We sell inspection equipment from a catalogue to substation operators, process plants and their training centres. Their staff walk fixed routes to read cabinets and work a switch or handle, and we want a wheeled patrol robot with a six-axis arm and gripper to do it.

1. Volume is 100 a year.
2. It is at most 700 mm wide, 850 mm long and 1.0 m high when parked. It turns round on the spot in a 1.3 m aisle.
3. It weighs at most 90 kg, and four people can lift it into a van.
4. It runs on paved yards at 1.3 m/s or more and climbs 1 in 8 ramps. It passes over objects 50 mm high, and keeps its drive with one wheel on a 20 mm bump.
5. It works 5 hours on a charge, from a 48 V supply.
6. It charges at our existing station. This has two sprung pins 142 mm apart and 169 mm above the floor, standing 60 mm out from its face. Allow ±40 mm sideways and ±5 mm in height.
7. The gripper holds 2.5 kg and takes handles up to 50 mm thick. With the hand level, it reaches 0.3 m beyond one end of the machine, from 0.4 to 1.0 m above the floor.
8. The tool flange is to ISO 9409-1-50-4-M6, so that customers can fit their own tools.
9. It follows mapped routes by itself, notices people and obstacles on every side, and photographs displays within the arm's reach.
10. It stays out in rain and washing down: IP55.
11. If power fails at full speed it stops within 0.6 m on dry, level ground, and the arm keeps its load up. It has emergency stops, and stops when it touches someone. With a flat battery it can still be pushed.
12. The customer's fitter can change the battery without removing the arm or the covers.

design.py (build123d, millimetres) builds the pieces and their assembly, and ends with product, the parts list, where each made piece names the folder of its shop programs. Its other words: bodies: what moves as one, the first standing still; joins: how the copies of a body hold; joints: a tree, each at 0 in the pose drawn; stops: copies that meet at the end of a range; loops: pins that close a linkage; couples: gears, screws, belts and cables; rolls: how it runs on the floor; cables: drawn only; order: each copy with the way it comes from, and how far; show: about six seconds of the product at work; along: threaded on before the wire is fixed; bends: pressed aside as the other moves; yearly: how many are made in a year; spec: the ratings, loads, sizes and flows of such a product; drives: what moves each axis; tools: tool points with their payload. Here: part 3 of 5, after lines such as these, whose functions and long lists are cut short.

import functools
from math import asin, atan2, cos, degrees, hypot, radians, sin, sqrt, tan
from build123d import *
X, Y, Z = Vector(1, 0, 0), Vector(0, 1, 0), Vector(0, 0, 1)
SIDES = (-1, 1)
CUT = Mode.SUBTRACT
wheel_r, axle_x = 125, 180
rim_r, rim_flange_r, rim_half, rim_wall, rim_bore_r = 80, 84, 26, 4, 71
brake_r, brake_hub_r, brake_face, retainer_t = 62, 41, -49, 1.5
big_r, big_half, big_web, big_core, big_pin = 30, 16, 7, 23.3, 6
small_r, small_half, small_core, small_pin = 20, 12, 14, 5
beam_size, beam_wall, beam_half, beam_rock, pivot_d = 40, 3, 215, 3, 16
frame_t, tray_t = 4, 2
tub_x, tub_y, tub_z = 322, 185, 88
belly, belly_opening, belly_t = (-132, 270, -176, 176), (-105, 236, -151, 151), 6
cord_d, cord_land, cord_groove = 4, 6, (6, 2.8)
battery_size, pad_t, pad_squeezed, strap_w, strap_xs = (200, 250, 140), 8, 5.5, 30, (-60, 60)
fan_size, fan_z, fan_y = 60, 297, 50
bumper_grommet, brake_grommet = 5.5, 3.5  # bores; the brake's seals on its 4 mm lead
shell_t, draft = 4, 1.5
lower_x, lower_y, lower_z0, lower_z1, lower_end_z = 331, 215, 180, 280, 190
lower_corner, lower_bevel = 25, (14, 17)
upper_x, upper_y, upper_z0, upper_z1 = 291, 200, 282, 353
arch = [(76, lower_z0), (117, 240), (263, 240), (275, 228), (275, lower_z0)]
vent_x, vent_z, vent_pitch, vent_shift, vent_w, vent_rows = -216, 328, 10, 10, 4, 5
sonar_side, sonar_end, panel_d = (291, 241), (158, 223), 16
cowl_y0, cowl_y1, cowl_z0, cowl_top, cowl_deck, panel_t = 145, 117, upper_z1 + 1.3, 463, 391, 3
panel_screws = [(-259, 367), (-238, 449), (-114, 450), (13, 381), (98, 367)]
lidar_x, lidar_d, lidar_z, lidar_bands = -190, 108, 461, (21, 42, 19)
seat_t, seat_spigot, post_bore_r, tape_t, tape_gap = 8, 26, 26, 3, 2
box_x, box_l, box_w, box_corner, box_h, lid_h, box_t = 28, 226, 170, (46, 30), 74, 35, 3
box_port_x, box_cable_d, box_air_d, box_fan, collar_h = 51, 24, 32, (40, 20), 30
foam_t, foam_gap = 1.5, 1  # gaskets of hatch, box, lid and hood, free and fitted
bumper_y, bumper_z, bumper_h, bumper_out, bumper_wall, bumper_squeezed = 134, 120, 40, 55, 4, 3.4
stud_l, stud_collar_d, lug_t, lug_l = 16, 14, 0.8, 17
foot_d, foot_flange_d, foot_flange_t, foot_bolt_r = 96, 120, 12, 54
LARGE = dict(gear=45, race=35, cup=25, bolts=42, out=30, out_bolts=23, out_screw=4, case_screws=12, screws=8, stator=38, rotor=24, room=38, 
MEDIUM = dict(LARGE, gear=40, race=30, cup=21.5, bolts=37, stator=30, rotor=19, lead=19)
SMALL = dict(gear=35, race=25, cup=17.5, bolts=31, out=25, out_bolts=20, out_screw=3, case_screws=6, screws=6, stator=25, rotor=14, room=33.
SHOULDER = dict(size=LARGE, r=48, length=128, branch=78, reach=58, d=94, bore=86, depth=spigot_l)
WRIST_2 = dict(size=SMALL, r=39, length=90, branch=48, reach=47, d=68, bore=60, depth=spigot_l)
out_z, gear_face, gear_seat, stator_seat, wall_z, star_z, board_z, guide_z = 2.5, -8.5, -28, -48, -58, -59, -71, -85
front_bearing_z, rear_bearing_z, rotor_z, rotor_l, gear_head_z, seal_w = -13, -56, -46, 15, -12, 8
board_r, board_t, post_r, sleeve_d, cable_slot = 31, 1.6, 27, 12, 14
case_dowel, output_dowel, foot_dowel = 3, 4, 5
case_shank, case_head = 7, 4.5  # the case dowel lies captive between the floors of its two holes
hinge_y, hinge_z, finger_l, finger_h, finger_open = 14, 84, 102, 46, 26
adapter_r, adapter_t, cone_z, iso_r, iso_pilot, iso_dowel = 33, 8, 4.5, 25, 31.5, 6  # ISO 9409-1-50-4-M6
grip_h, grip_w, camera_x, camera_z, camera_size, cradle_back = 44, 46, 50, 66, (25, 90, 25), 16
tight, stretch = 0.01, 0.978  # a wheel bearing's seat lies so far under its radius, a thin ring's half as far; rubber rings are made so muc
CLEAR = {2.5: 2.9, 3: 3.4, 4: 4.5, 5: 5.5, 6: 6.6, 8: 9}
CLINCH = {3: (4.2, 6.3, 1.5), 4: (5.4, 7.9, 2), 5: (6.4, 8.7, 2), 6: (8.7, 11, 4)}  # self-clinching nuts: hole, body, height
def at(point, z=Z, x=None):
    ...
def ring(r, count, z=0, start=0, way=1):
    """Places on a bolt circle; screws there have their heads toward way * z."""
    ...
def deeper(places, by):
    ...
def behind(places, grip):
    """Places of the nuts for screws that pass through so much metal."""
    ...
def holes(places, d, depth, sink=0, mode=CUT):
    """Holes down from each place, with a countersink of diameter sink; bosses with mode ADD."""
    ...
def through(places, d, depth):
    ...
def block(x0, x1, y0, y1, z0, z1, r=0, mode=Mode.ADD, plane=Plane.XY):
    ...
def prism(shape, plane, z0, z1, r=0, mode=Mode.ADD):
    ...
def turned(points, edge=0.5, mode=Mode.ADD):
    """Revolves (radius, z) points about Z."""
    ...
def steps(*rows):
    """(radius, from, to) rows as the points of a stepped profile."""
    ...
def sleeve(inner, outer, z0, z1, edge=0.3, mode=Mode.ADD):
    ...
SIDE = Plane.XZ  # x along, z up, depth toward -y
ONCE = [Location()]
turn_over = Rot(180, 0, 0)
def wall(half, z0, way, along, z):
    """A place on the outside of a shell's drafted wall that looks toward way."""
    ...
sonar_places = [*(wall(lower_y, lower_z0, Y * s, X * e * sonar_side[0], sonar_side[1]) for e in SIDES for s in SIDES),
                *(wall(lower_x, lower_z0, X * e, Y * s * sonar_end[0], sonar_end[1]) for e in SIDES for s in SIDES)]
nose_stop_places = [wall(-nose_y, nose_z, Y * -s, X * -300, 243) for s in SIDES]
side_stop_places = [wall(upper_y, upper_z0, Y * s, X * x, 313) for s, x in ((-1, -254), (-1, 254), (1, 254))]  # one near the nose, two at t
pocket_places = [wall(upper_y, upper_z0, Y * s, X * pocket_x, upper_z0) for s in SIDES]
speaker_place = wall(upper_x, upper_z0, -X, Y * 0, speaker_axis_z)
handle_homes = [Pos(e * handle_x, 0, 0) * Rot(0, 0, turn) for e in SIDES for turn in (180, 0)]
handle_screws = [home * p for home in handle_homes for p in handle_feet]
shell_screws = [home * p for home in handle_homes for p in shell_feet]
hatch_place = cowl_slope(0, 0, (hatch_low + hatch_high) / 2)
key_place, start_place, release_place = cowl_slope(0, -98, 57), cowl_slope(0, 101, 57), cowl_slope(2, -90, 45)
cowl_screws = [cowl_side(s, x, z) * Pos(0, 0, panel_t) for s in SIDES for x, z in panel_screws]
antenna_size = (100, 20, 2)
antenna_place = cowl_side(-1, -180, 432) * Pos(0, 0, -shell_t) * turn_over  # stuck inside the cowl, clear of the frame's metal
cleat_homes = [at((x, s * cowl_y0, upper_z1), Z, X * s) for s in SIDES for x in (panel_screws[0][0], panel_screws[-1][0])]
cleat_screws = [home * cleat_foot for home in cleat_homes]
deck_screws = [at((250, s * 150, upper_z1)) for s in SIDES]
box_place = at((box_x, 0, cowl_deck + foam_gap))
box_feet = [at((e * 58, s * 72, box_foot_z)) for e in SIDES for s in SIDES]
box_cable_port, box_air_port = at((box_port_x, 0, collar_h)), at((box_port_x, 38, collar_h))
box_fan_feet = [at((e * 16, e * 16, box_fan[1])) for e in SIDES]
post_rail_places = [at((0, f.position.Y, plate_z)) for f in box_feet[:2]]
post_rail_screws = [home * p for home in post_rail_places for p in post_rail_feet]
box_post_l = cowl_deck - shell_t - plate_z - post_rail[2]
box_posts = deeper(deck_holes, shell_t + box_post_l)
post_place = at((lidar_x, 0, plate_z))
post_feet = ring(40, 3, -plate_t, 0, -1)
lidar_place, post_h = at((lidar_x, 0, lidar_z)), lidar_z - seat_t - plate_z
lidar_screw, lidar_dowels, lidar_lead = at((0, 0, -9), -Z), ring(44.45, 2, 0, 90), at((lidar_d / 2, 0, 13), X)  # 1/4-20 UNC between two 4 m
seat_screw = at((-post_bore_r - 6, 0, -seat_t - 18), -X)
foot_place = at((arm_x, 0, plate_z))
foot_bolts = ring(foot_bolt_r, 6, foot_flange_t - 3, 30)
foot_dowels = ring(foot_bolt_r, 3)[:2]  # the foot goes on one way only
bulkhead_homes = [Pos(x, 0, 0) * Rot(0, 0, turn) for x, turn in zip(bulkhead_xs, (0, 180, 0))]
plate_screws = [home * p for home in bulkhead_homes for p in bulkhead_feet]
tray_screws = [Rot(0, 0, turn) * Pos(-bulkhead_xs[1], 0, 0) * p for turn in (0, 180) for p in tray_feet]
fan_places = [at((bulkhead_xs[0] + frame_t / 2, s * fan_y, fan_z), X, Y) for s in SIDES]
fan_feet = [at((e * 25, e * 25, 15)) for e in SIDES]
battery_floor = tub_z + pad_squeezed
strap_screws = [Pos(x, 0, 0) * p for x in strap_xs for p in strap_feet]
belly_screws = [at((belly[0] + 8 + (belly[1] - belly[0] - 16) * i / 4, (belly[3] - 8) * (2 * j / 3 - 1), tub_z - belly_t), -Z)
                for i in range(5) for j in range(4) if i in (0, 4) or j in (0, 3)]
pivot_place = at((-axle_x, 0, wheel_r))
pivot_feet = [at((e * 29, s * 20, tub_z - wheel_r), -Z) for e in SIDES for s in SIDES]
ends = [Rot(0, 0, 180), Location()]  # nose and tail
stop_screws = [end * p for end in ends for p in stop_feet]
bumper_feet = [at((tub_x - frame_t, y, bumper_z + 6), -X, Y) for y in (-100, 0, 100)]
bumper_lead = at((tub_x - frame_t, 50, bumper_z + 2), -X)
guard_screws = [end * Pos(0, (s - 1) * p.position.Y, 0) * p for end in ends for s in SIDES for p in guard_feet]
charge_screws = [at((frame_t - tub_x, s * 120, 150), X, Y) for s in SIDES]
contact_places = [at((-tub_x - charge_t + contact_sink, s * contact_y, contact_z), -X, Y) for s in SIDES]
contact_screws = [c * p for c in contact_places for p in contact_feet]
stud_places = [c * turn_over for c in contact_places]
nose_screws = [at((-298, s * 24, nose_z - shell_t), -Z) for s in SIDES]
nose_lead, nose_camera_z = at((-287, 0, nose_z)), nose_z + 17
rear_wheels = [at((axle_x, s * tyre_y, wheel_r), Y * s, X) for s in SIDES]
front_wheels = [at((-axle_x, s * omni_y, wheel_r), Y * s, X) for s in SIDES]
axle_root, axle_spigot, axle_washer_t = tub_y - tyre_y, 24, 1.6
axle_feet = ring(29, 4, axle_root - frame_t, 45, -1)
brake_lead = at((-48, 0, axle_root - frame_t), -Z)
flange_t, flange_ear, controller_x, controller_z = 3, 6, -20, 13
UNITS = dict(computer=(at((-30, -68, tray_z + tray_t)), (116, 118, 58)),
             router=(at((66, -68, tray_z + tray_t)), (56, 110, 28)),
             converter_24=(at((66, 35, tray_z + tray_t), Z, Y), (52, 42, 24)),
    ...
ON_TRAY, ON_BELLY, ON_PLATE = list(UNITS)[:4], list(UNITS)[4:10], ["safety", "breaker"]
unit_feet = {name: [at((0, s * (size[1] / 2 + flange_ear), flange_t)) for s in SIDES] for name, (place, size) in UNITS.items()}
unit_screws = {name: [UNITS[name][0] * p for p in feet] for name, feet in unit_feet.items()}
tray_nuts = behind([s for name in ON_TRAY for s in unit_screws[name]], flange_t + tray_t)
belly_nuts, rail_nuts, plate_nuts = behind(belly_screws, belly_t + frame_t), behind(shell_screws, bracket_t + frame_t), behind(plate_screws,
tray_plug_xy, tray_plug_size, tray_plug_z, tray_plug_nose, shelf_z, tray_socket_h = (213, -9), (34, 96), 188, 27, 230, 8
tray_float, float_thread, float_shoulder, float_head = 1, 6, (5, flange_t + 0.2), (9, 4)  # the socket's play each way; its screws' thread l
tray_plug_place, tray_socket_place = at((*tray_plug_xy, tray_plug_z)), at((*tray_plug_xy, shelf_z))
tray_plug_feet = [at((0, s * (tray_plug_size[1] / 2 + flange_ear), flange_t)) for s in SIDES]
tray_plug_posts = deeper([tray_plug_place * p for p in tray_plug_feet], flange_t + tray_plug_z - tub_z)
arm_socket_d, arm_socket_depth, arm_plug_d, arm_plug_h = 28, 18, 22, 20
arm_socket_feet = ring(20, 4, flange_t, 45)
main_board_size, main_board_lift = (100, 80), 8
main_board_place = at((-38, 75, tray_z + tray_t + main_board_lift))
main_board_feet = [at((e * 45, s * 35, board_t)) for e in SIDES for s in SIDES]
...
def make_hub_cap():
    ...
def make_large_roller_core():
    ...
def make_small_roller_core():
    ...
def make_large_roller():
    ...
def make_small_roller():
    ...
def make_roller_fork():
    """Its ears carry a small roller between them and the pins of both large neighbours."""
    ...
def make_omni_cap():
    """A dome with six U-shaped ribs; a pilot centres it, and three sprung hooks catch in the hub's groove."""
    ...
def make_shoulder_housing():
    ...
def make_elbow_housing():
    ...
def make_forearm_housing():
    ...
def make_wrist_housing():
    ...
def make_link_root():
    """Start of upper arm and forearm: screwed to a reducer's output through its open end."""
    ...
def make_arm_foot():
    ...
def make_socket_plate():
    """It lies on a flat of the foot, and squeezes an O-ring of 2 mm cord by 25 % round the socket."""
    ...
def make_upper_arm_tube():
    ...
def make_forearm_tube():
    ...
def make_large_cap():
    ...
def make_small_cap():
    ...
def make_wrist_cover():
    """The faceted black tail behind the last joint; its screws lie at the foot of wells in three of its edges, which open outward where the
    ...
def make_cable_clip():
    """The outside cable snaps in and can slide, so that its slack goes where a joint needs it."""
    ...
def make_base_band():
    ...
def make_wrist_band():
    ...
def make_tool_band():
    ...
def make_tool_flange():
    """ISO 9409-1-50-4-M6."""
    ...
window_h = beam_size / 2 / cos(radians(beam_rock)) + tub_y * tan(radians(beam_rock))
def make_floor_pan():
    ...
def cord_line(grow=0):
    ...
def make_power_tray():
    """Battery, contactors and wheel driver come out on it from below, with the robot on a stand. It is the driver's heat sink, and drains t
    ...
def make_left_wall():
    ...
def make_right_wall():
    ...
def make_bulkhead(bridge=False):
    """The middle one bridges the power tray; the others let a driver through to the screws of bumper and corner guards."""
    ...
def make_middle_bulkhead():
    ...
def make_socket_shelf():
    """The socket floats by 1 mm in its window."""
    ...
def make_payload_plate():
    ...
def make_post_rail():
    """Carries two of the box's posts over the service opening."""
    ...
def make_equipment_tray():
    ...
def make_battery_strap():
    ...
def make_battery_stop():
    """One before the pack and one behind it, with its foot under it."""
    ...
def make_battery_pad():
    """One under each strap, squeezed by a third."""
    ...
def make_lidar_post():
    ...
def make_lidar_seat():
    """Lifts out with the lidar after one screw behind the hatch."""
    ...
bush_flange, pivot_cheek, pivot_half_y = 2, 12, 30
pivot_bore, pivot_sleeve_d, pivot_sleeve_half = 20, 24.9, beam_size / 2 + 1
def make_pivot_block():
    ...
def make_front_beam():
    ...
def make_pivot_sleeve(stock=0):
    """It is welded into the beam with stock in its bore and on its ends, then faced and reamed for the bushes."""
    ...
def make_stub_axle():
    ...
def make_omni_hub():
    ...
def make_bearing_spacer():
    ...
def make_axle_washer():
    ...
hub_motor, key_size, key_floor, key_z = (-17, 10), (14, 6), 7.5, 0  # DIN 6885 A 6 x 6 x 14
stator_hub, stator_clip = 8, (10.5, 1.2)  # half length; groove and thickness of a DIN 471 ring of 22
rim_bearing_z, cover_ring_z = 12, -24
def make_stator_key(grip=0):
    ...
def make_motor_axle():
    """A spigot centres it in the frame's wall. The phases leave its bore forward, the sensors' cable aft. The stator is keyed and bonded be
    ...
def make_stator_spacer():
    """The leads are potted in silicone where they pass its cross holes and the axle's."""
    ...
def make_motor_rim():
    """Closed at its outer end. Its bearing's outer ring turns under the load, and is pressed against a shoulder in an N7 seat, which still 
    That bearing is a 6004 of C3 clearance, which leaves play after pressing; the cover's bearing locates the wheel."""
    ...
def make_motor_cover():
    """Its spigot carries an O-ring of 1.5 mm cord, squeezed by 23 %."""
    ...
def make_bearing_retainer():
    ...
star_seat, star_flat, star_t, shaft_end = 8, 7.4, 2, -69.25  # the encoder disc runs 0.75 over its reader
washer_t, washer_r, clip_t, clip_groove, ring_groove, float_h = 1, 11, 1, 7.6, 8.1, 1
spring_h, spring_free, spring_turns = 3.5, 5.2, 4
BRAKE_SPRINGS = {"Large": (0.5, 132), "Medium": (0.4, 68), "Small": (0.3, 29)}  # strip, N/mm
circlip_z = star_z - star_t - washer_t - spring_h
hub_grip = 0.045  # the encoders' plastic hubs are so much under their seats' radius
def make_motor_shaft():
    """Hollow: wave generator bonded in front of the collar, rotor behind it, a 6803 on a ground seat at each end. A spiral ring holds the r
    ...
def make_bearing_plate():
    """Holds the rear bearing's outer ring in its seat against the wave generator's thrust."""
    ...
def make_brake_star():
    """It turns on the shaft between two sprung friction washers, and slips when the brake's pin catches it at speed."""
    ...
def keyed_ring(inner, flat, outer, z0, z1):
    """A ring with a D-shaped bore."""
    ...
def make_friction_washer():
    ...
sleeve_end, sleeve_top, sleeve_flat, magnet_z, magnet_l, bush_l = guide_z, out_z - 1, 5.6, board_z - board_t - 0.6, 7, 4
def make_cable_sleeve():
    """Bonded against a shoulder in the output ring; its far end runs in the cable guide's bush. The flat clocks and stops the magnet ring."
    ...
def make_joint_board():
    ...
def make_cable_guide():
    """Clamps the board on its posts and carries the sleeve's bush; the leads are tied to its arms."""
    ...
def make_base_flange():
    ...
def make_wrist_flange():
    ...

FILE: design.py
def make_main_board():
    with BuildPart() as p:
        block(-main_board_size[0] / 2, main_board_size[0] / 2, -main_board_size[1] / 2, main_board_size[1] / 2, 0, board_t)
        holes(main_board_feet, 3.2, board_t)
    return p.part


# ---------------------------------------------------------------- bought parts

KEYS = {2.5: 2, 3: 2.5, 4: 3, 5: 4, 6: 5, 6.35: 4.8, 8: 6}
CAP_HEADS = {2.5: 4.5, 3: 5.5, 4: 7, 5: 8.5, 6: 10, 6.35: 9.5, 8: 13}
BUTTON_HEADS = {3: 5.7, 4: 7.6, 5: 9.5, 6: 10.5}


@functools.cache
def make_screw(name):
    kind, size = name.split()
    d, length = map(float, size.lstrip("M").split("x"))
    shank = [(0, -length), (0.4 * d, -length), (d / 2, 0.1 * d - length)]
    with BuildPart() as p:
        if kind == "ISO4762":
            top, key = d, KEYS[d]
            turned([*shank, (d / 2, 0), (CAP_HEADS[d] / 2, 0), (CAP_HEADS[d] / 2, top), (0, top)], 0)
        elif kind == "ISO7380":
            top, key, r = 0.55 * d, 0.64 * d, BUTTON_HEADS[d] / 2
            turned([*shank, (d / 2, 0), (r, 0), (r, 0.08 * d), (0.9 * r, 0.22 * d), (0.42 * r, top), (0, top)], 0)
        elif kind == "ISO10642":
            top, key = 0, 0.64 * d
            turned([*shank, (d / 2, -0.62 * d), (1.12 * d, 0), (0, 0)], 0)
        elif kind == "ISO4026":
            top, key = 0, d / 2
            turned([*shank, (d / 2, 0), (0, 0)], 0)
        else:
            top, key = 0.83 * d, 0.6 * d
            turned([(0, -length), (0.1 * d, -length), (d / 2, 0.8 * d - length), (d / 2, 0), (0.95 * d, 0), (0.95 * d, 0.48 * d), (0.62 * d, top), (0, top)], 0)
        with BuildSketch(Plane.XY.offset(top)):
            RegularPolygon(key / 2, 6, major_radius=False)
        extrude(amount=-0.4 * d, mode=CUT)
    return p.part


def make_round(*rows, edge=0.3):
    with BuildPart() as p:
        turned(steps(*rows), edge)
    return p.part


def make_ring(inner, outer, z0, z1, edge=0.3):
    return make_round((outer, z0, z1), (inner, z1, z0), edge=edge)


def make_grommet(bore):
    return make_round((4.15, -frame_t, 0), (5.5, 0, 1.5), (bore / 2, 1.5, -frame_t))


def make_block(*sizes):
    with BuildPart() as p:
        block(*sizes)
    return p.part


def make_pin(d, length):
    return make_ring(0, d / 2, 0, length, d / 10)


def make_diamond_pin(d, shank_l, head_l):
    """Its round shank (p6) is pressed home; the head (g6) bears on two lands, across its x, and leaves the centring to the pilot."""
    land, waist, shank, head = d / 4, 0.7 * d, d + tight, d - tight / 2
    with BuildPart() as p:
        with Locations((0, 0, -shank_l)):
            add(make_pin(shank, shank_l))
        add(make_pin(head, head_l))
        for s in SIDES:
            prism([(s * land / 2, d / 2), (s * waist / 2, 0), (s * land / 2, -d / 2), (s * d, -d / 2), (s * d, d / 2)], Plane.XY, 0, head_l, mode=CUT)
    return p.part


def make_bearing(bore, outside, width):
    """Inner ring with its raceway; outer ring with balls and seals."""
    split_r = bore / 2 + 0.16 * (outside - bore)
    race = lambda play: [(split_r + play, 0, width / 3 + play), (split_r - 0.4 + play, width / 3 + play, 2 * width / 3 - play), (split_r + play, 2 * width / 3 - play, width)]
    return make_round(*race(0), (bore / 2, width, 0)), make_round(*race(0.05), (outside / 2, width, 0))


def make_wave_spring(inner, outer, t, height):
    """Four waves, drawn 0.2 higher than its room."""
    r = (inner + outer) / 2
    xs = [outer * (k / 12 - 1) * 1.01 for k in range(25)]
    wave = [(x, (height + 0.2 - t) * (1 - cos(4 * asin(min(abs(x) / r, 1)))) / 2) for x in xs]
    with BuildPart() as p:
        prism(wave + [(x, z + t) for x, z in wave[::-1]], SIDE, -outer - 1, outer + 1)
        sleeve(inner, outer, -1, height + 1, 0, Mode.INTERSECT)
    return p.part


def make_brake_spring(t):
    """Crest to crest, 3.5 waves a turn, which run out flat at both ends; drawn 0.1 into the faces that squeeze it."""
    half_waves, inner, lay = 7, star_seat + 0.2, t + 0.02
    count, rise = half_waves * spring_turns, spring_h + 0.2 - t - lay * (spring_turns - 1)
    climbed = lambda k: min(max((k + 1 - half_waves * (k % 2 == 0)) / (count + 1 - half_waves), 0), 1)  # a trough lies on the crest under it
    crests = [lay * (k // half_waves) + rise * climbed(k) for k in range(count)]
    heights = [a + (b - a) * step for a, b in zip(crests, crests[1:]) for step in (0, 0.25, 0.75)] + crests[-1:]
    with BuildPart() as p:
        for k, z in enumerate(heights):
            with BuildSketch(Plane(Rot(0, 0, 120 * k / half_waves) * SIDE.location)), Locations((inner, z - 0.1)):
                Rectangle(washer_r - inner, t, align=Align.MIN)
        loft(ruled=True)
    return p.part


def make_circlip(root, width, z, t):
    with BuildPart() as p:
        sleeve(root, root + width, z, z + t, 0)
        block(-root - width, 0, -1, 1, z, z + t, mode=CUT)
    return p.part


def make_arch_trim():
    """Black edging in a wheel arch."""
    with BuildPart() as p:
        prism(arch_window(1) - offset(arch_window(1), -5, mode=Mode.PRIVATE), SIDE, -1.5, 1.5)
        split(bisect_by=Plane.XY.offset(lower_z0))
        block(axle_x, lower_x, -2, 2, lower_z0, lower_end_z, mode=CUT)
    return p.part


def make_clinch_nut(d):
    hole, body, height = CLINCH[d]
    return make_round((hole / 2, -0.9, 0), (body / 2, 0, height), (d / 2, height, -0.9), edge=0)


def make_o_ring(outer, cord=1.5):
    with BuildPart() as p:
        Torus(outer - cord / 2, cord / 2)
    return p.part


def make_tray_cord():
    """Squeezed by 30 %."""
    path = Pos(0, 0, tub_z - cord_groove[1] + cord_d / 2) * cord_line().wire()
    with BuildPart() as p:
        with BuildSketch(Plane(path @ 0, z_dir=path % 0)):
            Circle(cord_d / 2)
        sweep(path=path)
    return p.part


def make_skirt_seal():
    """Between frame and lower shell: low at the ends, and stepped up over the wheel arches."""
    low, high, h, step = lower_end_z + 4, arch[1][1] + 1, 8, arch[-1][0]
    half = [(step, high), (step, low), (lower_x, low), (lower_x, low + h), (step + 4.5, low + h), (step + 4.5, high + h)]
    with BuildPart() as p:
        with BuildSketch(Plane.XY.offset(low)):
            RectangleRounded(2 * (lower_x - 3), 2 * (lower_y - 1.2), lower_corner - 3)
        extrude(amount=high + h - low, taper=draft)
        prism(half + [(-x, z) for x, z in half[::-1]], SIDE, -lower_y, lower_y, mode=Mode.INTERSECT)
        block(-tub_x, tub_x, -tub_y, tub_y, low, high + h, mode=CUT)
    return p.part


def make_bumper_switch():
    root, low, nose = bumper_rail[1], bumper_rail[4], tub_x + bumper_out + 1 - bumper_wall - switch_gap
    with BuildPart() as p:
        prism([(root, low, 0), (nose, low), (nose, low + switch_h), (root, low + switch_h, 0)], SIDE, *bumper_rail[2:4], switch_h / 2 - 0.5)
    return p.part


def make_beam_gaiter():
    """Closes the beam's window in a wall; its folds are left out."""
    t, h, cuff = 1.5, window_h + 1, beam_size / 2
    with BuildPart() as p:
        block(-31, 31, -36, 36, 0, t, 6)
        block(-25 - t, 25 + t, -h - t, h + t, t, 20, 5)
        block(-cuff - t, cuff + t, -cuff - t, cuff + t, 20, 27, 4 + t)
        block(-25, 25, -h, h, 0, 20 - t, 5 - t, CUT)
        block(-cuff, cuff, -cuff, cuff, 0, 27, 4, CUT)
    return p.part


def make_panel_nut():
    with BuildPart() as p:
        with BuildSketch():
            RegularPolygon(9.5, 6, major_radius=False)
            Circle(panel_d / 2, mode=CUT)
        extrude(amount=3)
    return p.part


def make_hex_post(d, length, stud):
    with BuildPart() as p:
        with BuildSketch():
            RegularPolygon({3: 2.5, 5: 4}[d], 6, major_radius=False)
        extrude(amount=length)
        holes(ONCE, d, stud, mode=Mode.ADD)
        holes([at((0, 0, length))], d, min(length - 1, 2.5 * d))
    return p.part


def make_ring_lug():
    """Its tongue points up, 8 mm clear of the floor pan."""
    with BuildPart() as p:
        sleeve(0, 5, 0, lug_t, 0)
        block(-2.5, 2.5, 0, lug_l - 4, 0, lug_t)
        holes([at((0, lug_l, 2.8), Y)], 5.5, 8, mode=Mode.ADD)
        through(lift(lug_t), 5.3, lug_t)
    return p.part


def make_panel_part(depth, *front):
    """A part for a 16 mm panel hole, with its threaded barrel behind the panel."""
    with BuildPart() as p:
        turned([(0, -depth), (panel_d / 2, -depth), (panel_d / 2, 0), *front], 0.3)
    return p.part


def make_sonar():
    return make_panel_part(20, (12, 0), (12, 1.5), (10.5, 3), (8, 3), (7, 1), (0, 1))


def make_stop_button():
    return make_panel_part(26, (10, 0), (10, 6), (7, 6), (7, 11), (14, 12), (14, 20, 3), (0, 23))


def make_release_button():
    return make_panel_part(26, (17, 0), (17, 2), (12, 4), (12, 9), (7, 9), (7, 17), (0, 17))


def make_release_knob():
    with BuildPart() as p:
        turned([(0, 17), (17, 17), (18, 21, 2), (10, 25, 10), (0, 26)], 0)
    return p.part


def make_start_button():
    return make_panel_part(20, (17, 0), (17, 6, 3), (11, 7), (10, 6), (9, 7), (0, 7.5))


def make_key_switch():
    return make_panel_part(26, (12, 0), (12, 3), (9, 5), (0, 5))


def make_key():
    with BuildPart() as p:
        block(-9, 9, 5, 24, -2, 2, 4, plane=SIDE)
    return p.part


def make_lidar():
    """Base with its cable outlet and its vent, window, top."""
    r, (base, window, top) = lidar_d / 2, lidar_bands
    with BuildPart() as p:
        sleeve(0, r, 0, base, 1)
        holes([at((0, 0, 0), -Z)], 6.35, 9)
        holes(behind(lidar_dowels, 0), 4.1, 5.5)
        holes([lidar_lead, Rot(0, 0, -38) * lidar_lead], 9, 3)
    return p.part, make_ring(0, r - 1, base, base + window, 0), make_ring(0, r, base + window, base + window + top, 2)


def make_unit(name):
    """An electrical unit in its case, with a flange, cooling ribs and a row of keyed sockets."""
    w, l, h = UNITS[name][1]
    with BuildPart() as p:
        block(-w / 2, w / 2, -l / 2 - 2 * flange_ear, l / 2 + 2 * flange_ear, 0, flange_t, 3)
        block(-w / 2, w / 2, -l / 2, l / 2, flange_t, h, 3)
        for k in range(int((w - 30) // 10) * (name in (*ON_TRAY, "driver", "controller"))):
            block(-w / 2 + 6 + 10 * k, -w / 2 + 11 + 10 * k, -l / 2, l / 2, h - 6, h, mode=CUT)
        for k in range(int(l // 24)):
            block(w / 2 - 16, w / 2 - 6, -l / 2 + 5 + 24 * k, -l / 2 + 21 + 24 * k, h - 8, h, mode=CUT)
        if name == "breaker":
            block(4 - w / 2, 12 - w / 2, -14, 14, h, h + 10, 2)
        through(unit_feet[name], CLEAR[4], flange_t)
    return p.part


def make_tray_connector():
    """Plug with a tapered nose, screwed down by its flange, and socket, whose flange floats on two shoulder screws."""
    (w, l), tip = tray_plug_size, tray_plug_z + tray_plug_nose - shelf_z
    with BuildPart() as plug:
        block(3 - w / 2, w / 2 - 3, 3 - l / 2, l / 2 - 3, 0, tray_plug_nose, 3)
        chamfer(plug.edges().group_by(Axis.Z)[-1], 2)
        block(-w / 2, w / 2, -l / 2 - 2 * flange_ear, l / 2 + 2 * flange_ear, 0, flange_t, 3)
        through(tray_plug_feet, CLEAR[5], flange_t)
    with BuildPart() as socket:
        block(-w / 2, w / 2, -l / 2, l / 2, tip - 17, tray_socket_h, 3)
        block(2.8 - w / 2, w / 2 - 2.8, 2.8 - l / 2, l / 2 - 2.8, tip - 17, tip + 1, 3, CUT)
        block(-w / 2, w / 2, -l / 2 - 2 * flange_ear, l / 2 + 2 * flange_ear, 0, flange_t, 3)
        through(tray_plug_feet, float_shoulder[0] + 2 * tray_float, flange_t)
    return plug.part, socket.part


def make_tray_socket_screw():
    """It tightens on its shoulder, and leaves the flange free."""
    (d, length), (head, height) = float_shoulder, float_head
    return make_round((2, -float_thread, 0), (d / 2, 0, length), (head / 2, length, length + height), (0, length + height, -float_thread), edge=0.2)


def make_arm_connector():
    """Plug with its coupling thread, and socket with a square flange."""
    mouth = flange_t - 10
    with BuildPart() as socket:
        sleeve(0, arm_socket_d / 2, -arm_socket_depth, 0)
        block(-19, 19, -19, 19, 0, flange_t, 4)
        holes(lift(flange_t), arm_plug_d, flange_t - mouth + 1)
        through(arm_socket_feet, CLEAR[3], flange_t)
    return make_round((arm_plug_d / 2, mouth, flange_t), (13, flange_t, arm_plug_h), (0, arm_plug_h, mouth)), socket.part


def make_battery():
    w, l, h = battery_size
    with BuildPart() as p:
        block(-w / 2, w / 2, -l / 2, l / 2, 0, h)
        fillet(p.edges(), 5)
        for s in SIDES:
            block(w / 2 - 12, w / 2, s * 85, s * 110, 80, 100, mode=CUT)  # poles on the right, charge port on the left
    return p.part


def make_fan(size, height, feet, screw):
    hub, tip = 0.22 * size, size / 2 - 2
    with BuildPart() as p:
        block(-size / 2, size / 2, -size / 2, size / 2, 0, height, 3)
        sleeve(hub, tip, 0, height, 0, CUT)
        with PolarLocations((hub + tip) / 2, 7), Locations(Pos(0, 0, height / 2) * Rot(40, 0, 0)):
            Box(tip - hub + 1.5, hub, 1)
        holes(feet, CLEAR[screw], height)
    return p.part


def make_antenna():
    length, width, t = antenna_size
    return make_block(-length / 2, length / 2, -width / 2, width / 2, 0, t, 3)


def make_speaker():
    with BuildPart() as p:
        turned([(0, -16), (14, -16), (14, -10), (23, -3), (25, -3), (25, 0), (21, 0), (8, -7), (0, -5)], 0)
    return p.part

def make_depth_camera():
    """Case, and the glass in front of its three lenses."""
    h, w, d = camera_size
    with BuildPart() as case:
        with BuildSketch(Plane.XY.offset(camera_z)), Locations((camera_x, 0)):
            SlotOverall(w, h, rotation=90)
        extrude(amount=d)
        with BuildSketch(Plane.XY.offset(camera_z + d)) as face, Locations((camera_x, 0)):
            SlotOverall(w - 7, h - 7, rotation=90)
        extrude(amount=-2, mode=CUT)
        holes(deeper(camera_screws, 3), 3, 4.5)
        block(-1.7, 1.7, -4.5, 4.5, 0, 6, 1.5, CUT, Plane(camera_plug))
    with BuildPart() as glass:
        extrude(Pos(0, 0, -2) * face.sketch, 1.5)
        holes([at((camera_x, y, camera_z + d)) for y in (-28, 0, 28)], 11, 1.3)
    return case.part, glass.part


def make_reducer(size):
    """Strain-wave unit: flexspline with the roller bearing's outer ring, output ring, wave generator."""
    cup = size["cup"]
    with BuildPart() as fixed:
        turned(steps((size["gear"] - 0.01, gear_seat, gear_face), (size["race"] + 0.1, gear_face, -23), (cup, -23, gear_seat)))
        holes(behind(gear_screws(size), 0), 6.5, gear_face - gear_head_z)
        holes(gear_screws(size), CLEAR[3], gear_head_z - gear_seat)
        holes(behind(case_pin(size), 0), case_dowel + 0.02, 5)
    with BuildPart() as output:
        floor, race_z = front_bearing_z + 5 + float_h, gear_face - 0.5
        turned(steps((size["race"], -22.9, race_z), (size["out"] - 0.01, race_z, out_z), (sleeve_d / 2 - 1, out_z, sleeve_top), (sleeve_d / 2 + 0.02, sleeve_top, floor),
                     (13 + tight, floor, front_bearing_z), (cup, front_bearing_z, -22.9)))
        holes(ring(size["out_bolts"], size["screws"], out_z), size["out_screw"], 10)
        holes(output_pin(size), output_dowel, 5)
    return fixed.part, output.part, make_ring(9.5, cup - 0.2, gear_seat + 1, front_bearing_z - 2, 0.5)


def make_joint_motor(size):
    return make_ring(size["rotor"] + 0.5, size["stator"] - 0.02, stator_seat, gear_seat - 1, 0.5), make_ring(10, size["rotor"], rotor_z, rotor_z + rotor_l)


def make_brake_solenoid():
    """Drawn with its pin pulled back; without current a spring pushes the pin between the star's teeth."""
    plane = Plane(Rot(0, 0, brake_angle))
    with BuildPart() as p:
        block(19, 31, -7, 7, wall_z - 10, wall_z, plane=plane)
        block(19.5, 27, -15.5, 15.5, wall_z - 3, wall_z, 2, plane=plane)
        holes([Rot(0, 0, brake_angle) * at((19, 0, star_z - 1.5), X)], 3, 2.5, mode=Mode.ADD)
        holes(solenoid_screws, CLEAR[3], 3)
    return p.part


def make_hub_stator():
    with BuildPart() as p:
        turned(steps((63.5, *hub_motor), (42, hub_motor[1], 6), (17, 6, stator_hub), (11.02, stator_hub, -stator_hub), (17, -stator_hub, 2), (42, 2, hub_motor[0])))
        block(0, key_floor + key_size[1] + 0.3, -key_size[1] / 2 - 0.01, key_size[1] / 2 + 0.01, -stator_hub, stator_hub, mode=CUT)
        holes(ring(22, 3, 6), 8, 4)
    return p.part


def make_hub_brake():
    """Sealed case with magnet, springs, armature and hand lever, drawn released; friction disc on its splined hub."""
    back, front = axle_root + 12, brake_face + 7
    with BuildPart() as magnet:
        turned(steps((brake_r, back, front), (brake_hub_r + 0.3, front, brake_face + 3.2), (brake_r - 6, brake_face + 3.2, brake_face - 0.2), (17.05, brake_face - 0.2, back)))
        block(brake_r - 2, brake_r + 36, -6, 6, back + 6, back + 12, 3)
        holes(deeper(brake_screws, 6), 5, 9)
    with BuildPart() as disc:
        turned(steps((brake_r - 8, brake_face, brake_face + 3), (brake_hub_r, brake_face + 3, -rim_z), (30.03, -rim_z, brake_face)))
        holes(brake_hub_holes, 4, 9)
    return magnet.part, disc.part


def make_actuator():
    """Lead-screw servo cylinder: case and rod."""
    with BuildPart() as case:
        turned(steps((11, adapter_t, 66), (4.05, 66, 50)) + [(0, 50), (0, adapter_t)])
        block(-5, 5, -19, 19, adapter_t, adapter_t + 3, 4)
        holes(actuator_screws, CLEAR[3], 3)
        holes([actuator_lead], 5, 5, mode=Mode.ADD)
    with BuildPart() as rod:
        sleeve(0, 4, 50, hinge_z + 4)
        for s in SIDES:
            block(s * 2.2, s * 5, -5, 5, hinge_z - 14, hinge_z + 5, mode=CUT)
        holes([at((5, 0, hinge_z), X)], 4, 10)
    return case.part, rod.part


# ---------------------------------------------------------------- assembly

# Machine screws are set with medium thread locker, which also seals the through holes in floor pan, power tray and arm foot
SCREWS = {
    "Pivot screw": "ISO4762 M6x16", "Pivot set screw": "ISO4026 M5x12", "Axle bolt": "ISO4762 M8x16", "Axle screw": "ISO10642 M8x20",
    "Fork screw": "ISO4762 M5x16", "Rim screw": "ISO7380 M4x12", "Disc screw": "ISO7380 M4x20", "Brake screw": "ISO4762 M5x12", "Hub cap screw": "ISO10642 M3x8",
    "Bumper screw": "ISO4762 M5x16", "Guard screw": "TAPPING 4.2x12", "Charge block screw": "TAPPING 4.2x13", "Contact screw": "ISO4762 M4x10", "Lug screw": "ISO4762 M5x8",
    "Belly screw": "ISO10642 M5x12", "Strap screw": "ISO4762 M5x8", "Stop screw": "ISO10642 M4x8", "Tray screw": "ISO4762 M4x8", "Unit screw": "ISO4762 M4x8", "Controller screw": "TAPPING 4.2x13", "Fan screw": "ISO4762 M4x20",
    "Tray plug screw": "ISO4762 M5x12", "Arm socket screw": "ISO4762 M3x10",
    "Main board screw": "ISO4762 M3x6", "Handle screw": "ISO7380 M5x12", "Shell screw": "ISO7380 M5x12", "Nose screw": "TAPPING 2.9x13",
    "Plate screw": "ISO10642 M6x16", "Post screw": "ISO4762 M5x16", "Seat screw": "ISO4762 M5x16", "Post rail screw": "ISO4762 M5x16", "Cleat screw": "ISO4762 M4x16", "Deck screw": "ISO10642 M4x12",
    "Panel screw": "ISO7380 M3x8", "Long panel screw": "ISO7380 M3x12", "Box screw": "ISO4762 M5x16", "Box fan screw": "TAPPING 2.9x32",
    "Foot bolt": "ISO4762 M6x16", "Socket screw": "ISO7380 M3x12", "Reducer screw": "ISO4762 M3x25", "Bearing plate screw": "ISO10642 M3x8", "Solenoid screw": "ISO4762 M3x8", "Guide screw": "ISO4762 M3x20",
    "Base flange screw": "ISO4762 M4x10", "Root screw": "ISO4762 M4x14", "Wrist flange screw": "ISO4762 M3x12", "Branch screw": "ISO10642 M3x10", "Tube screw": "ISO10642 M3x10",
    "Cap screw": "ISO4762 M2.5x8", "Adapter screw": "ISO7380 M6x16", "Actuator screw": "ISO4762 M3x6", "Cone screw": "ISO10642 M3x10",
    "Cradle screw": "TAPPING 2.9x9.5", "Camera screw": "ISO4762 M3x6", "Tail camera screw": "ISO4762 M3x8"}
# Those in rain and road spray are plated: ISO 4042, zinc-nickel 8 um, black and sealed
WEATHER_SCREWS = ("Pivot screw", "Axle screw", "Fork screw", "Rim screw", "Hub cap screw", "Belly screw", "Deck screw", "Panel screw", "Long panel screw",
                  "Foot bolt", "Socket screw", "Tube screw", "Cap screw", "Adapter screw", "Actuator screw", "Cone screw", "Camera screw")
last_screw = len(panel_screws) - 1
short_panel_screws = [s for k, s in enumerate(cowl_screws) if 0 < k % len(panel_screws) < last_screw]
long_panel_screws = [s for k, s in enumerate(cowl_screws) if k % len(panel_screws) in (0, last_screw)]
panel_parts = [*sonar_places, *nose_stop_places, *side_stop_places, key_place, start_place, release_place]
radial_joints = ((1, SHOULDER), (4, WRIST_2), (5, WRIST_2))
branch_places = [JOINTS[k] * s for k, housing in radial_joints for s in branch_screws(housing)]
cap_places = [cap * s for caps, size in ((large_caps, LARGE), (small_caps, SMALL)) for cap in caps for s in cap_screws(size)]
filter_places = [wall(upper_y, upper_z0, Y * s, X * (vent_x + 94), vent_z - 20) * Pos(0, 0, -shell_t) * turn_over for s in SIDES]
box_filter_places = [box_place * at((-4, s * (box_w / 2 - box_t), 15.5), -Y * s, X) for s in SIDES]
gaiter_places = [at((-axle_x, s * tub_y, wheel_r), Y * s, X) for s in SIDES]
trim_places = [Pos(0, s * (lower_y - 2.8), 0) for s in SIDES]
strap_homes = [Pos(x, 0, 0) for x in strap_xs]
panel_inserts = deeper(short_panel_screws, panel_t) + deeper(long_panel_screws, panel_t + shell_t)


def on(homes, places, piece):
    return [home * place * piece for home in homes for place in places]


def screws(name, places, homes=ONCE):
    return on(homes, places, make_screw(SCREWS[name]))


def lift(z):
    return [Pos(0, 0, z)]


if __name__ == "__main__":
    inner_6803, outer_6803 = make_bearing(17, 26, 5)
    inner_6004, outer_6004 = make_bearing(20, 42, 12)
    inner_6005, outer_6005 = make_bearing(25, 47, 12)
    lidar_base, lidar_window, lidar_top = make_lidar()
    camera_case, camera_glass = make_depth_camera()
    large_gear, medium_gear, small_gear = map(make_reducer, (LARGE, MEDIUM, SMALL))
    large_motor, medium_motor, small_motor = map(make_joint_motor, (LARGE, MEDIUM, SMALL))
    brake_magnet, brake_disc = make_hub_brake()
    actuator_case, actuator_rod = make_actuator()
    tray_plug, tray_socket = make_tray_connector()
    arm_plug, arm_socket = make_arm_connector()
    omni_bearings = lift(omni_flange_z) + lift(2)
    assembly = Compound(children=[
        Location() * make_floor_pan(),  # Floor pan-1
        Location() * make_left_wall(),  # Left wall-1
        Location() * make_right_wall(),  # Right wall-1
        *on(bulkhead_homes[::2], ONCE, make_bulkhead()),  # Bulkhead
        bulkhead_homes[1] * make_middle_bulkhead(),  # Middle bulkhead-1
        tray_socket_place * make_socket_shelf(),  # Socket shelf-1
        tray_socket_place * tray_socket,  # Tray socket-1
        *on([tray_socket_place], deeper(tray_plug_feet, flange_t), make_tray_socket_screw()),  # Tray socket screw
        *on(belly_nuts + rail_nuts, ONCE, make_clinch_nut(5)),  # Frame nut
        *on(plate_nuts, ONCE, make_clinch_nut(6)),  # Plate nut
        *on(gaiter_places, ONCE, make_beam_gaiter()),  # Beam gaiter
        Location() * make_skirt_seal(),  # Skirt seal-1
        pivot_place * make_pivot_block(),  # Pivot block-1
        *screws("Pivot screw", pivot_feet, [pivot_place]),  # Pivot screw
        pivot_place * make_front_beam(),  # Front beam-1
        pivot_place * Rot(0, 90, 0) * make_pivot_sleeve(),  # Pivot sleeve-1
        *on([pivot_place], [at(X * s * pivot_sleeve_half, X * s) for s in SIDES], make_round((pivot_bore / 2, -15, 0), (13, 0, bush_flange), (pivot_d / 2 + 0.03, bush_flange, -15))),  # Pivot bush
        pivot_place * at((-35, 0, 0), X) * make_pin(pivot_d, 70),  # Pivot pin-1
        *screws("Pivot set screw", [at((-29, 0, pivot_d / 2 + 12))], [pivot_place]),  # Pivot set screw
        *on(front_wheels, ONCE, make_stub_axle()),  # Stub axle
        *on(front_wheels, ONCE, make_omni_hub()),  # Omni hub
        *on(front_wheels, omni_bearings, inner_6004),  # Omni bearing inner
        *on(front_wheels, omni_bearings, outer_6004),  # Omni bearing outer
        *on(front_wheels, lift(-8), make_bearing_spacer()),  # Bearing spacer
        *on(front_wheels, fork_homes, make_roller_fork()),  # Roller fork
        *screws("Fork screw", fork_screws, front_wheels),  # Fork screw
        *on(front_wheels, big_homes, make_large_roller()),  # Large roller
        *on(front_wheels, big_homes, make_large_roller_core()),  # Large roller core
        *on(front_wheels, deeper(big_homes, 11), make_pin(big_pin, 22)),  # Large roller pin
        *on(front_wheels, small_homes, make_small_roller()),  # Small roller
        *on(front_wheels, small_homes, make_small_roller_core()),  # Small roller core
        *on(front_wheels, deeper(small_homes, 18), make_pin(small_pin, 36)),  # Small roller pin
        *on(front_wheels, ONCE, make_omni_cap()),  # Omni cap
        *on(front_wheels, lift(14), make_axle_washer()),  # Axle washer
        *screws("Axle screw", lift(19), front_wheels),  # Axle screw
        *on(rear_wheels, ONCE, make_motor_axle()),  # Motor axle
        *on(rear_wheels, axle_feet, make_ring(4.2, 8, 0, axle_washer_t, 0)),  # Axle bolt washer
        *screws("Axle bolt", deeper(axle_feet, -axle_washer_t), rear_wheels),  # Axle bolt
        *on(rear_wheels, ONCE, make_motor_cover()),  # Motor cover
        *on(rear_wheels, lift(cover_ring_z), make_o_ring(rim_bore_r)),  # Cover ring
        *on(rear_wheels, ONCE, make_ring(15, 23.5, -38, -31)),  # Lip seal
        *on(rear_wheels, lift(-29), inner_6005),  # Cover bearing inner
        *on(rear_wheels, lift(-29), outer_6005),  # Cover bearing outer
        *on(rear_wheels, ONCE, brake_disc),  # Wheel brake disc
        *on(rear_wheels, ONCE, make_bearing_retainer()),  # Bearing retainer
        *screws("Disc screw", disc_screws, rear_wheels),  # Disc screw
        *on(rear_wheels, ONCE, make_stator_spacer()),  # Stator spacer
        *on(rear_wheels, ONCE, make_stator_key()),  # Stator key
        *on(rear_wheels, ONCE, make_hub_stator()),  # Wheel stator
        *on(rear_wheels, ONCE, make_circlip(stator_clip[0], 2.8, stator_hub, stator_clip[1])),  # Stator circlip
        *on(rear_wheels, ONCE, brake_magnet),  # Wheel brake magnet
        *screws("Brake screw", brake_screws, rear_wheels),  # Brake screw
        *on(rear_wheels, ONCE, make_block(19, 29, -8, 8, 6, 9.5)),  # Wheel encoder head
        *on(rear_wheels, ONCE, make_ring(23, 29, 10, 12)),  # Wheel encoder ring
        *on(rear_wheels, ONCE, make_motor_rim()),  # Motor rim
        *on(rear_wheels, ONCE, make_ring(64, rim_bore_r - 0.03, *hub_motor)),  # Wheel magnet ring
        *on(rear_wheels, lift(rim_bearing_z), inner_6004),  # Rim bearing inner
        *on(rear_wheels, lift(rim_bearing_z), outer_6004),  # Rim bearing outer
        *on(rear_wheels, ONCE, make_tyre()),  # Tyre
        *screws("Rim screw", rim_screws, rear_wheels),  # Rim screw
        *on(rear_wheels, ONCE, make_hub_cap()),  # Hub cap
        *screws("Hub cap screw", hub_cap_screws, rear_wheels),  # Hub cap screw
        *on(ends, ONCE, make_bumper()),  # Bumper
        *on(ends, ONCE, make_bumper_rail()),  # Bumper rail
        *on(ends, ONCE, make_bumper_switch()),  # Bumper switch
        *on(ends, bumper_cap_places, make_bumper_cap()),  # Bumper cap
        *on(ends, [bumper_lead], make_grommet(bumper_grommet)),  # Cable grommet
        *on(rear_wheels, [brake_lead], make_grommet(brake_grommet)),  # Brake grommet
        *on(ends, deeper(bumper_feet, frame_t), make_ring(2.65, 4, -bumper_squeezed, 0)),  # Bumper spacer
        *screws("Bumper screw", bumper_feet, ends),  # Bumper screw
        *on(ends, ONCE, make_corner_guard()),  # Corner guard
        *on(ends, ONCE, make_other_corner_guard()),  # Other corner guard
        *screws("Guard screw", guard_screws),  # Guard screw
        Location() * make_charge_block(),  # Charge block-1
        *screws("Charge block screw", charge_screws),  # Charge block screw
        *on(contact_places, ONCE, make_charge_contact()),  # Charge contact
        *screws("Contact screw", contact_screws),  # Contact screw
        *on(stud_places, ONCE, make_hex_post(5, stud_l, 6)),  # Contact stud
        *on(stud_places, lift(stud_l), make_ring_lug()),  # Charge lug
        *screws("Lug screw", lift(stud_l + lug_t), stud_places),  # Lug screw
        Location() * make_power_tray(),  # Power tray-1
        Location() * make_tray_cord(),  # Tray cord-1
        *screws("Belly screw", belly_screws),  # Belly screw
        *on(strap_homes, lift(tub_z), make_battery_pad()),  # Battery pad
        *on(ends, ONCE, make_battery_stop()),  # Battery stop
        *screws("Stop screw", stop_screws),  # Stop screw
        Pos(0, 0, battery_floor) * make_battery(),  # Battery-1
        *on(strap_homes, ONCE, make_battery_strap()),  # Battery strap
        *screws("Strap screw", strap_screws),  # Strap screw
        *on(tray_plug_posts, ONCE, make_hex_post(5, tray_plug_z - tub_z, belly_t)),  # Tray plug post
        tray_plug_place * tray_plug,  # Tray plug-1
        *screws("Tray plug screw", tray_plug_feet, [tray_plug_place]),  # Tray plug screw
        Location() * make_equipment_tray(),  # Equipment tray-1
        *on(tray_nuts, ONCE, make_clinch_nut(4)),  # Tray nut
        *screws("Tray screw", tray_screws),  # Tray screw
        UNITS["computer"][0] * make_unit("computer"),  # Computer-1
        UNITS["router"][0] * make_unit("router"),  # Router-1
        UNITS["converter_24"][0] * make_unit("converter_24"),  # Converter 24 V-1
        UNITS["converter_12"][0] * make_unit("converter_12"),  # Converter 12 V-1
        UNITS["driver"][0] * make_unit("driver"),  # Wheel driver-1
        *on([UNITS["contactor"][0], UNITS["contactor_2"][0]], ONCE, make_unit("contactor")),  # Contactor
        UNITS["fuse"][0] * make_unit("fuse"),  # Fuse block-1
        UNITS["resistor"][0] * make_unit("resistor"),  # Precharge resistor-1
        UNITS["relay"][0] * make_unit("relay"),  # Precharge relay-1
        UNITS["safety"][0] * make_unit("safety"),  # Safety relay-1
        UNITS["breaker"][0] * make_unit("breaker"),  # Main breaker-1
        *screws("Unit screw", [s for name in UNITS if name != "controller" for s in unit_screws[name]]),  # Unit screw
        *on([main_board_place], deeper(main_board_feet, board_t + main_board_lift + tray_t), make_ring(1.5, CLINCH[3][0] / 2, 0, main_board_lift + tray_t, 0)),  # Main board post
        main_board_place * make_main_board(),  # Main board-1
        *screws("Main board screw", main_board_feet, [main_board_place]),  # Main board screw
        *on(fan_places, ONCE, make_fan(fan_size, 15, fan_feet, 4)),  # Fan
        *screws("Fan screw", fan_feet, fan_places),  # Fan screw
        Location() * make_lower_shell(),  # Lower shell-1
        *on(trim_places, ends, make_arch_trim()),  # Arch trim
        *on(trim_places, ONCE, make_block(-arch[0][0] - 6, arch[0][0] + 6, -1.5, 1.5, lower_z0 - 5, lower_z0)),  # Sill trim
        *on(handle_homes, ONCE, make_handle()),  # Handle
        *on(handle_homes, ONCE, make_handle_bracket()),  # Handle bracket
        *screws("Handle screw", handle_screws),  # Handle screw
        *screws("Shell screw", shell_screws),  # Shell screw
        *on(sonar_places, ONCE, make_sonar()),  # Ultrasonic sensor
        *on([*nose_stop_places, *side_stop_places], ONCE, make_stop_button()),  # Stop button
        *on(panel_parts, [Pos(0, 0, -shell_t) * turn_over], make_panel_nut()),  # Panel nut
        Location() * make_nose_block(),  # Nose block-1
        at((-321, 0, nose_camera_z), -X) * make_round((6.95, -28, 0), (4, 0, -1.5), (0, -1.5, -28)),  # Docking camera-1
        *screws("Nose screw", nose_screws),  # Nose screw
        Location() * make_payload_plate(),  # Payload plate-1
        *screws("Plate screw", plate_screws),  # Plate screw
        foot_place * arm_socket,  # Arm socket-1
        *screws("Arm socket screw", arm_socket_feet, [foot_place]),  # Arm socket screw
        foot_place * arm_plug,  # Arm plug-1
        post_place * make_lidar_post(),  # Lidar post-1
        *screws("Post screw", post_feet, [post_place]),  # Post screw
        lidar_place * make_lidar_seat(),  # Lidar seat-1
        *screws("Seat screw", [seat_screw], [lidar_place]),  # Seat screw
        *on([lidar_place], deeper(lidar_dowels, 6), make_pin(4, 10)),  # Lidar dowel
        lidar_place * lidar_base,  # Lidar base-1
        lidar_place * lidar_window,  # Lidar window-1
        lidar_place * lidar_top,  # Lidar top-1
        lidar_place * lidar_screw * make_screw("ISO4762 M6.35x15.9"),  # Lidar screw-1
        lidar_place * make_ring(lidar_d / 2 * stretch, lidar_d / 2 + tape_t, -seat_t, cowl_top - lidar_z, 0),  # Lidar seal-1
        lidar_place * make_lidar_hood(),  # Lidar hood-1
        lidar_place * make_hood_gasket(),  # Hood gasket-1
        Location() * make_upper_shell(),  # Upper shell-1
        Location() * make_shell_gasket(),  # Shell gasket-1
        Location() * make_cowl_gasket(),  # Cowl gasket-1
        *on(pocket_places, ONCE, make_side_pocket()),  # Side pocket
        *on(filter_places, ONCE, make_vent_filter()),  # Vent filter
        Location() * make_nose_soffit(),  # Nose soffit-1
        Location() * make_speaker_panel(),  # Speaker panel-1
        speaker_place * Pos(0, 0, -shell_t) * make_speaker(),  # Speaker-1
        *screws("Deck screw", deck_screws),  # Deck screw
        *on(cleat_homes, ONCE, make_cowl_cleat()),  # Cowl cleat
        *screws("Cleat screw", cleat_screws),  # Cleat screw
        *on(post_rail_places, ONCE, make_post_rail()),  # Post rail
        *screws("Post rail screw", post_rail_screws),  # Post rail screw
        *on(panel_inserts, ONCE, make_ring(1.5, 2, -4, 0, 0)),  # Panel insert
        *on(box_posts, ONCE, make_hex_post(5, box_post_l, 7)),  # Box post
        Location() * make_cowl(),  # Cowl-1
        antenna_place * make_antenna(),  # Antenna-1
        panel_places[0] * make_left_panel(),  # Left panel-1
        panel_places[1] * make_right_panel(),  # Right panel-1
        *screws("Panel screw", short_panel_screws),  # Panel screw
        *screws("Long panel screw", long_panel_screws),  # Long panel screw
        hatch_place * Pos(0, 0, foam_gap) * make_hatch(),  # Hatch-1
        hatch_place * make_hatch_gasket(),  # Hatch gasket-1
        key_place * make_key_switch(),  # Key switch-1
        key_place * make_key(),  # Key-1
        start_place * make_start_button(),  # Start button-1
        release_place * make_release_button(),  # Release button-1
        release_place * make_release_knob(),  # Release knob-1
        box_place * make_controller_box(),  # Controller box-1
        box_place * make_box_gasket(),  # Box gasket-1
        box_place * make_lid_gasket(),  # Lid gasket-1
        box_place * box_air_port * make_fan(*box_fan, box_fan_feet, 3),  # Box fan-1
        *screws("Box fan screw", box_fan_feet, [box_place * box_air_port]),  # Box fan screw
        *on(box_filter_places, ONCE, make_box_filter()),  # Box filter
        *screws("Box screw", box_feet, [box_place]),  # Box screw
        UNITS["controller"][0] * make_unit("controller"),  # Arm controller-1
        *screws("Controller screw", unit_screws["controller"]),  # Controller screw
        box_place * make_box_lid(),  # Box lid-1
        foot_place * make_arm_foot(),  # Arm foot-1
        *on([foot_place], deeper(foot_dowels, 7), make_pin(foot_dowel, 12)),  # Foot dowel
        foot_place * make_ring(foot_flange_d / 2, foot_flange_d / 2 + tape_t, 0, shell_t, 0),  # Foot seal-1
        *screws("Foot bolt", foot_bolts, [foot_place]),  # Foot bolt
        foot_place * make_socket_plate(),  # Socket plate-1
        foot_place * socket_place * Pos(0, 0, 0.75 - socket_flat) * make_o_ring(8, 2),  # Socket ring-1
        *screws("Socket screw", socket_screws, [foot_place]),  # Socket screw
        foot_place * socket_place * make_round((socket_thread / 2, -socket_reach, 3), (7.5, 3, 7), (5.5, 7, 12), (0, 12, -socket_reach)),  # Camera socket-1
        JOINTS[1] * make_shoulder_housing(),  # Shoulder housing-1
        JOINTS[2] * make_elbow_housing(),  # Elbow housing-1
        JOINTS[3] * make_forearm_housing(),  # Forearm housing-1

        *on(JOINTS[4:], ONCE, make_wrist_housing()),  # Wrist housing
        *on(OUTPUTS[1:3], ONCE, make_link_root()),  # Link root
        tubes[0] * make_upper_arm_tube(),  # Upper arm tube-1
        tubes[1] * make_forearm_tube(),  # Forearm tube-1
        *screws("Tube screw", tube_screws),  # Tube screw
        *on(JOINTS[:2], ONCE, large_motor[0]),  # Large stator
        *on(JOINTS[:2], ONCE, large_motor[1]),  # Large rotor
        *on(JOINTS[:2], ONCE, large_gear[0]),  # Large flexspline
        *on(OUTPUTS[:2], ONCE, large_gear[1]),  # Large output ring
        *on(JOINTS[:2], ONCE, large_gear[2]),  # Large wave generator
        *on(JOINTS[:2], ONCE, make_ring(LARGE["out"], LARGE["gear"], gear_face, gear_face + seal_w)),  # Large lip seal
        *on(JOINTS[2:3], ONCE, medium_motor[0]),  # Medium stator
        *on(JOINTS[2:3], ONCE, medium_motor[1]),  # Medium rotor
        *on(JOINTS[2:3], ONCE, medium_gear[0]),  # Medium flexspline
        *on(OUTPUTS[2:3], ONCE, medium_gear[1]),  # Medium output ring
        *on(JOINTS[2:3], ONCE, medium_gear[2]),  # Medium wave generator
        *on(JOINTS[2:3], ONCE, make_ring(MEDIUM["out"], MEDIUM["gear"], gear_face, gear_face + seal_w)),  # Medium lip seal
        *on(JOINTS[3:], ONCE, small_motor[0]),  # Small stator
        *on(JOINTS[3:], ONCE, small_motor[1]),  # Small rotor
        *on(JOINTS[3:], ONCE, small_gear[0]),  # Small flexspline
        *on(OUTPUTS[3:], ONCE, small_gear[1]),  # Small output ring
        *on(JOINTS[3:], ONCE, small_gear[2]),  # Small wave generator
        *on(JOINTS[3:], ONCE, make_ring(SMALL["out"], SMALL["gear"], gear_face, gear_face + seal_w)),  # Small lip seal
        *screws("Reducer screw", [j * s for j, size in zip(JOINTS, SIZES) for s in gear_screws(size)]),  # Reducer screw
        *on([j * case_pin(size)[0] for j, size in zip(JOINTS, SIZES)], ONCE, make_diamond_pin(case_dowel, case_shank, case_head)),  # Case dowel
        *on([j * output_pin(size)[0] for j, size in zip(OUTPUTS, SIZES)], lift(-5), make_pin(output_dowel, 10)),  # Output dowel
        *on(JOINTS, ONCE, make_motor_shaft()),  # Motor shaft
        *on(JOINTS, lift(front_bearing_z), inner_6803),  # Front bearing inner
        *on(JOINTS, lift(front_bearing_z), outer_6803),  # Front bearing outer
        *on(JOINTS, lift(rear_bearing_z), inner_6803),  # Rear bearing inner
        *on(JOINTS, lift(rear_bearing_z), outer_6803),  # Rear bearing outer
        *on(JOINTS, ONCE, make_bearing_plate()),  # Bearing plate
        *screws("Bearing plate screw", bearing_plate_screws, JOINTS),  # Bearing plate screw
        *on(JOINTS, ONCE, make_circlip(ring_groove, 1.7, rear_bearing_z - clip_t, clip_t)),  # Bearing ring
        *on(JOINTS, lift(front_bearing_z + 5), make_wave_spring(11, 12.7, 0.2, float_h)),  # Bearing spring
        *on(JOINTS, ONCE, make_brake_star()),  # Brake star
        *on(JOINTS, lift(star_z) + lift(circlip_z + spring_h), make_friction_washer()),  # Friction washer
        *on(JOINTS[:2], lift(circlip_z), make_brake_spring(BRAKE_SPRINGS["Large"][0])),  # Large brake spring
        *on(JOINTS[2:3], lift(circlip_z), make_brake_spring(BRAKE_SPRINGS["Medium"][0])),  # Medium brake spring
        *on(JOINTS[3:], lift(circlip_z), make_brake_spring(BRAKE_SPRINGS["Small"][0])),  # Small brake spring
        *on(JOINTS, ONCE, make_circlip(clip_groove, 2.4, circlip_z - clip_t, clip_t)),  # Brake circlip
        *on(JOINTS, ONCE, make_brake_solenoid()),  # Brake solenoid
        *screws("Solenoid screw", solenoid_screws, JOINTS),  # Solenoid screw
        *on(JOINTS, ONCE, keyed_ring(star_seat - 0.03 - hub_grip, star_flat, 12, shaft_end, circlip_z - clip_t)),  # Motor encoder disc
        *on(JOINTS, post_screws, make_hex_post(3, wall_z - board_z, 5)),  # Board post
        *on(JOINTS, [Pos(0, 0, board_z) * turn_over], make_joint_board()),  # Joint board
        *on(OUTPUTS, ONCE, make_cable_sleeve()),  # Cable sleeve
        *on(OUTPUTS, ONCE, keyed_ring(sleeve_d / 2 - hub_grip, sleeve_flat, 9, magnet_z - magnet_l, magnet_z)),  # Absolute encoder ring
        *on(JOINTS, lift(guide_z), make_ring(sleeve_d / 2 + 0.03, sleeve_d / 2 + 1, 0, bush_l)),  # Sleeve bush
        *on(JOINTS, ONCE, make_cable_guide()),  # Cable guide
        *screws("Guide screw", ring(post_r, 3, guide_z - 2, 60, -1), JOINTS),  # Guide screw
        OUTPUTS[0] * make_base_flange(),  # Base flange-1
        *screws("Base flange screw", flange_screws, OUTPUTS[:1]),  # Base flange screw
        *screws("Root screw", output_screws(LARGE), OUTPUTS[1:3]),  # Root screw
        *on(OUTPUTS[3:5], ONCE, make_wrist_flange()),  # Wrist flange
        OUTPUTS[5] * make_round((sleeve_d / 2 - 0.6, out_z - 6, out_z), (6.5, out_z, out_z + 1.5), (0, out_z + 1.5, out_z - 6)),  # Sleeve plug-1
        OUTPUTS[5] * make_tool_flange(),  # Tool flange-1
        *screws("Wrist flange screw", output_screws(SMALL), OUTPUTS[3:]),  # Wrist flange screw
        *screws("Branch screw", branch_places),  # Branch screw
        OUTPUTS[0] * make_base_band(),  # Base band-1
        OUTPUTS[3] * make_wrist_band(),  # Silver band-1
        OUTPUTS[4] * make_wrist_band(),  # Wrist band-1
        OUTPUTS[5] * make_tool_band(),  # Tool band-1
        *on(large_caps, ONCE, make_large_cap()),  # Large cap
        *on(small_caps[:2], ONCE, make_small_cap()),  # Small cap
        small_caps[2] * make_wrist_cover(),  # Wrist cover-1
        *on(large_caps, lift(-2), make_o_ring(LARGE["room"])),  # Large cap ring
        *on(small_caps, lift(-2), make_o_ring(SMALL["room"])),  # Small cap ring
        *on(clip_places, ONCE, make_cable_clip()),  # Cable clip
        *screws("Cap screw", cap_places),  # Cap screw
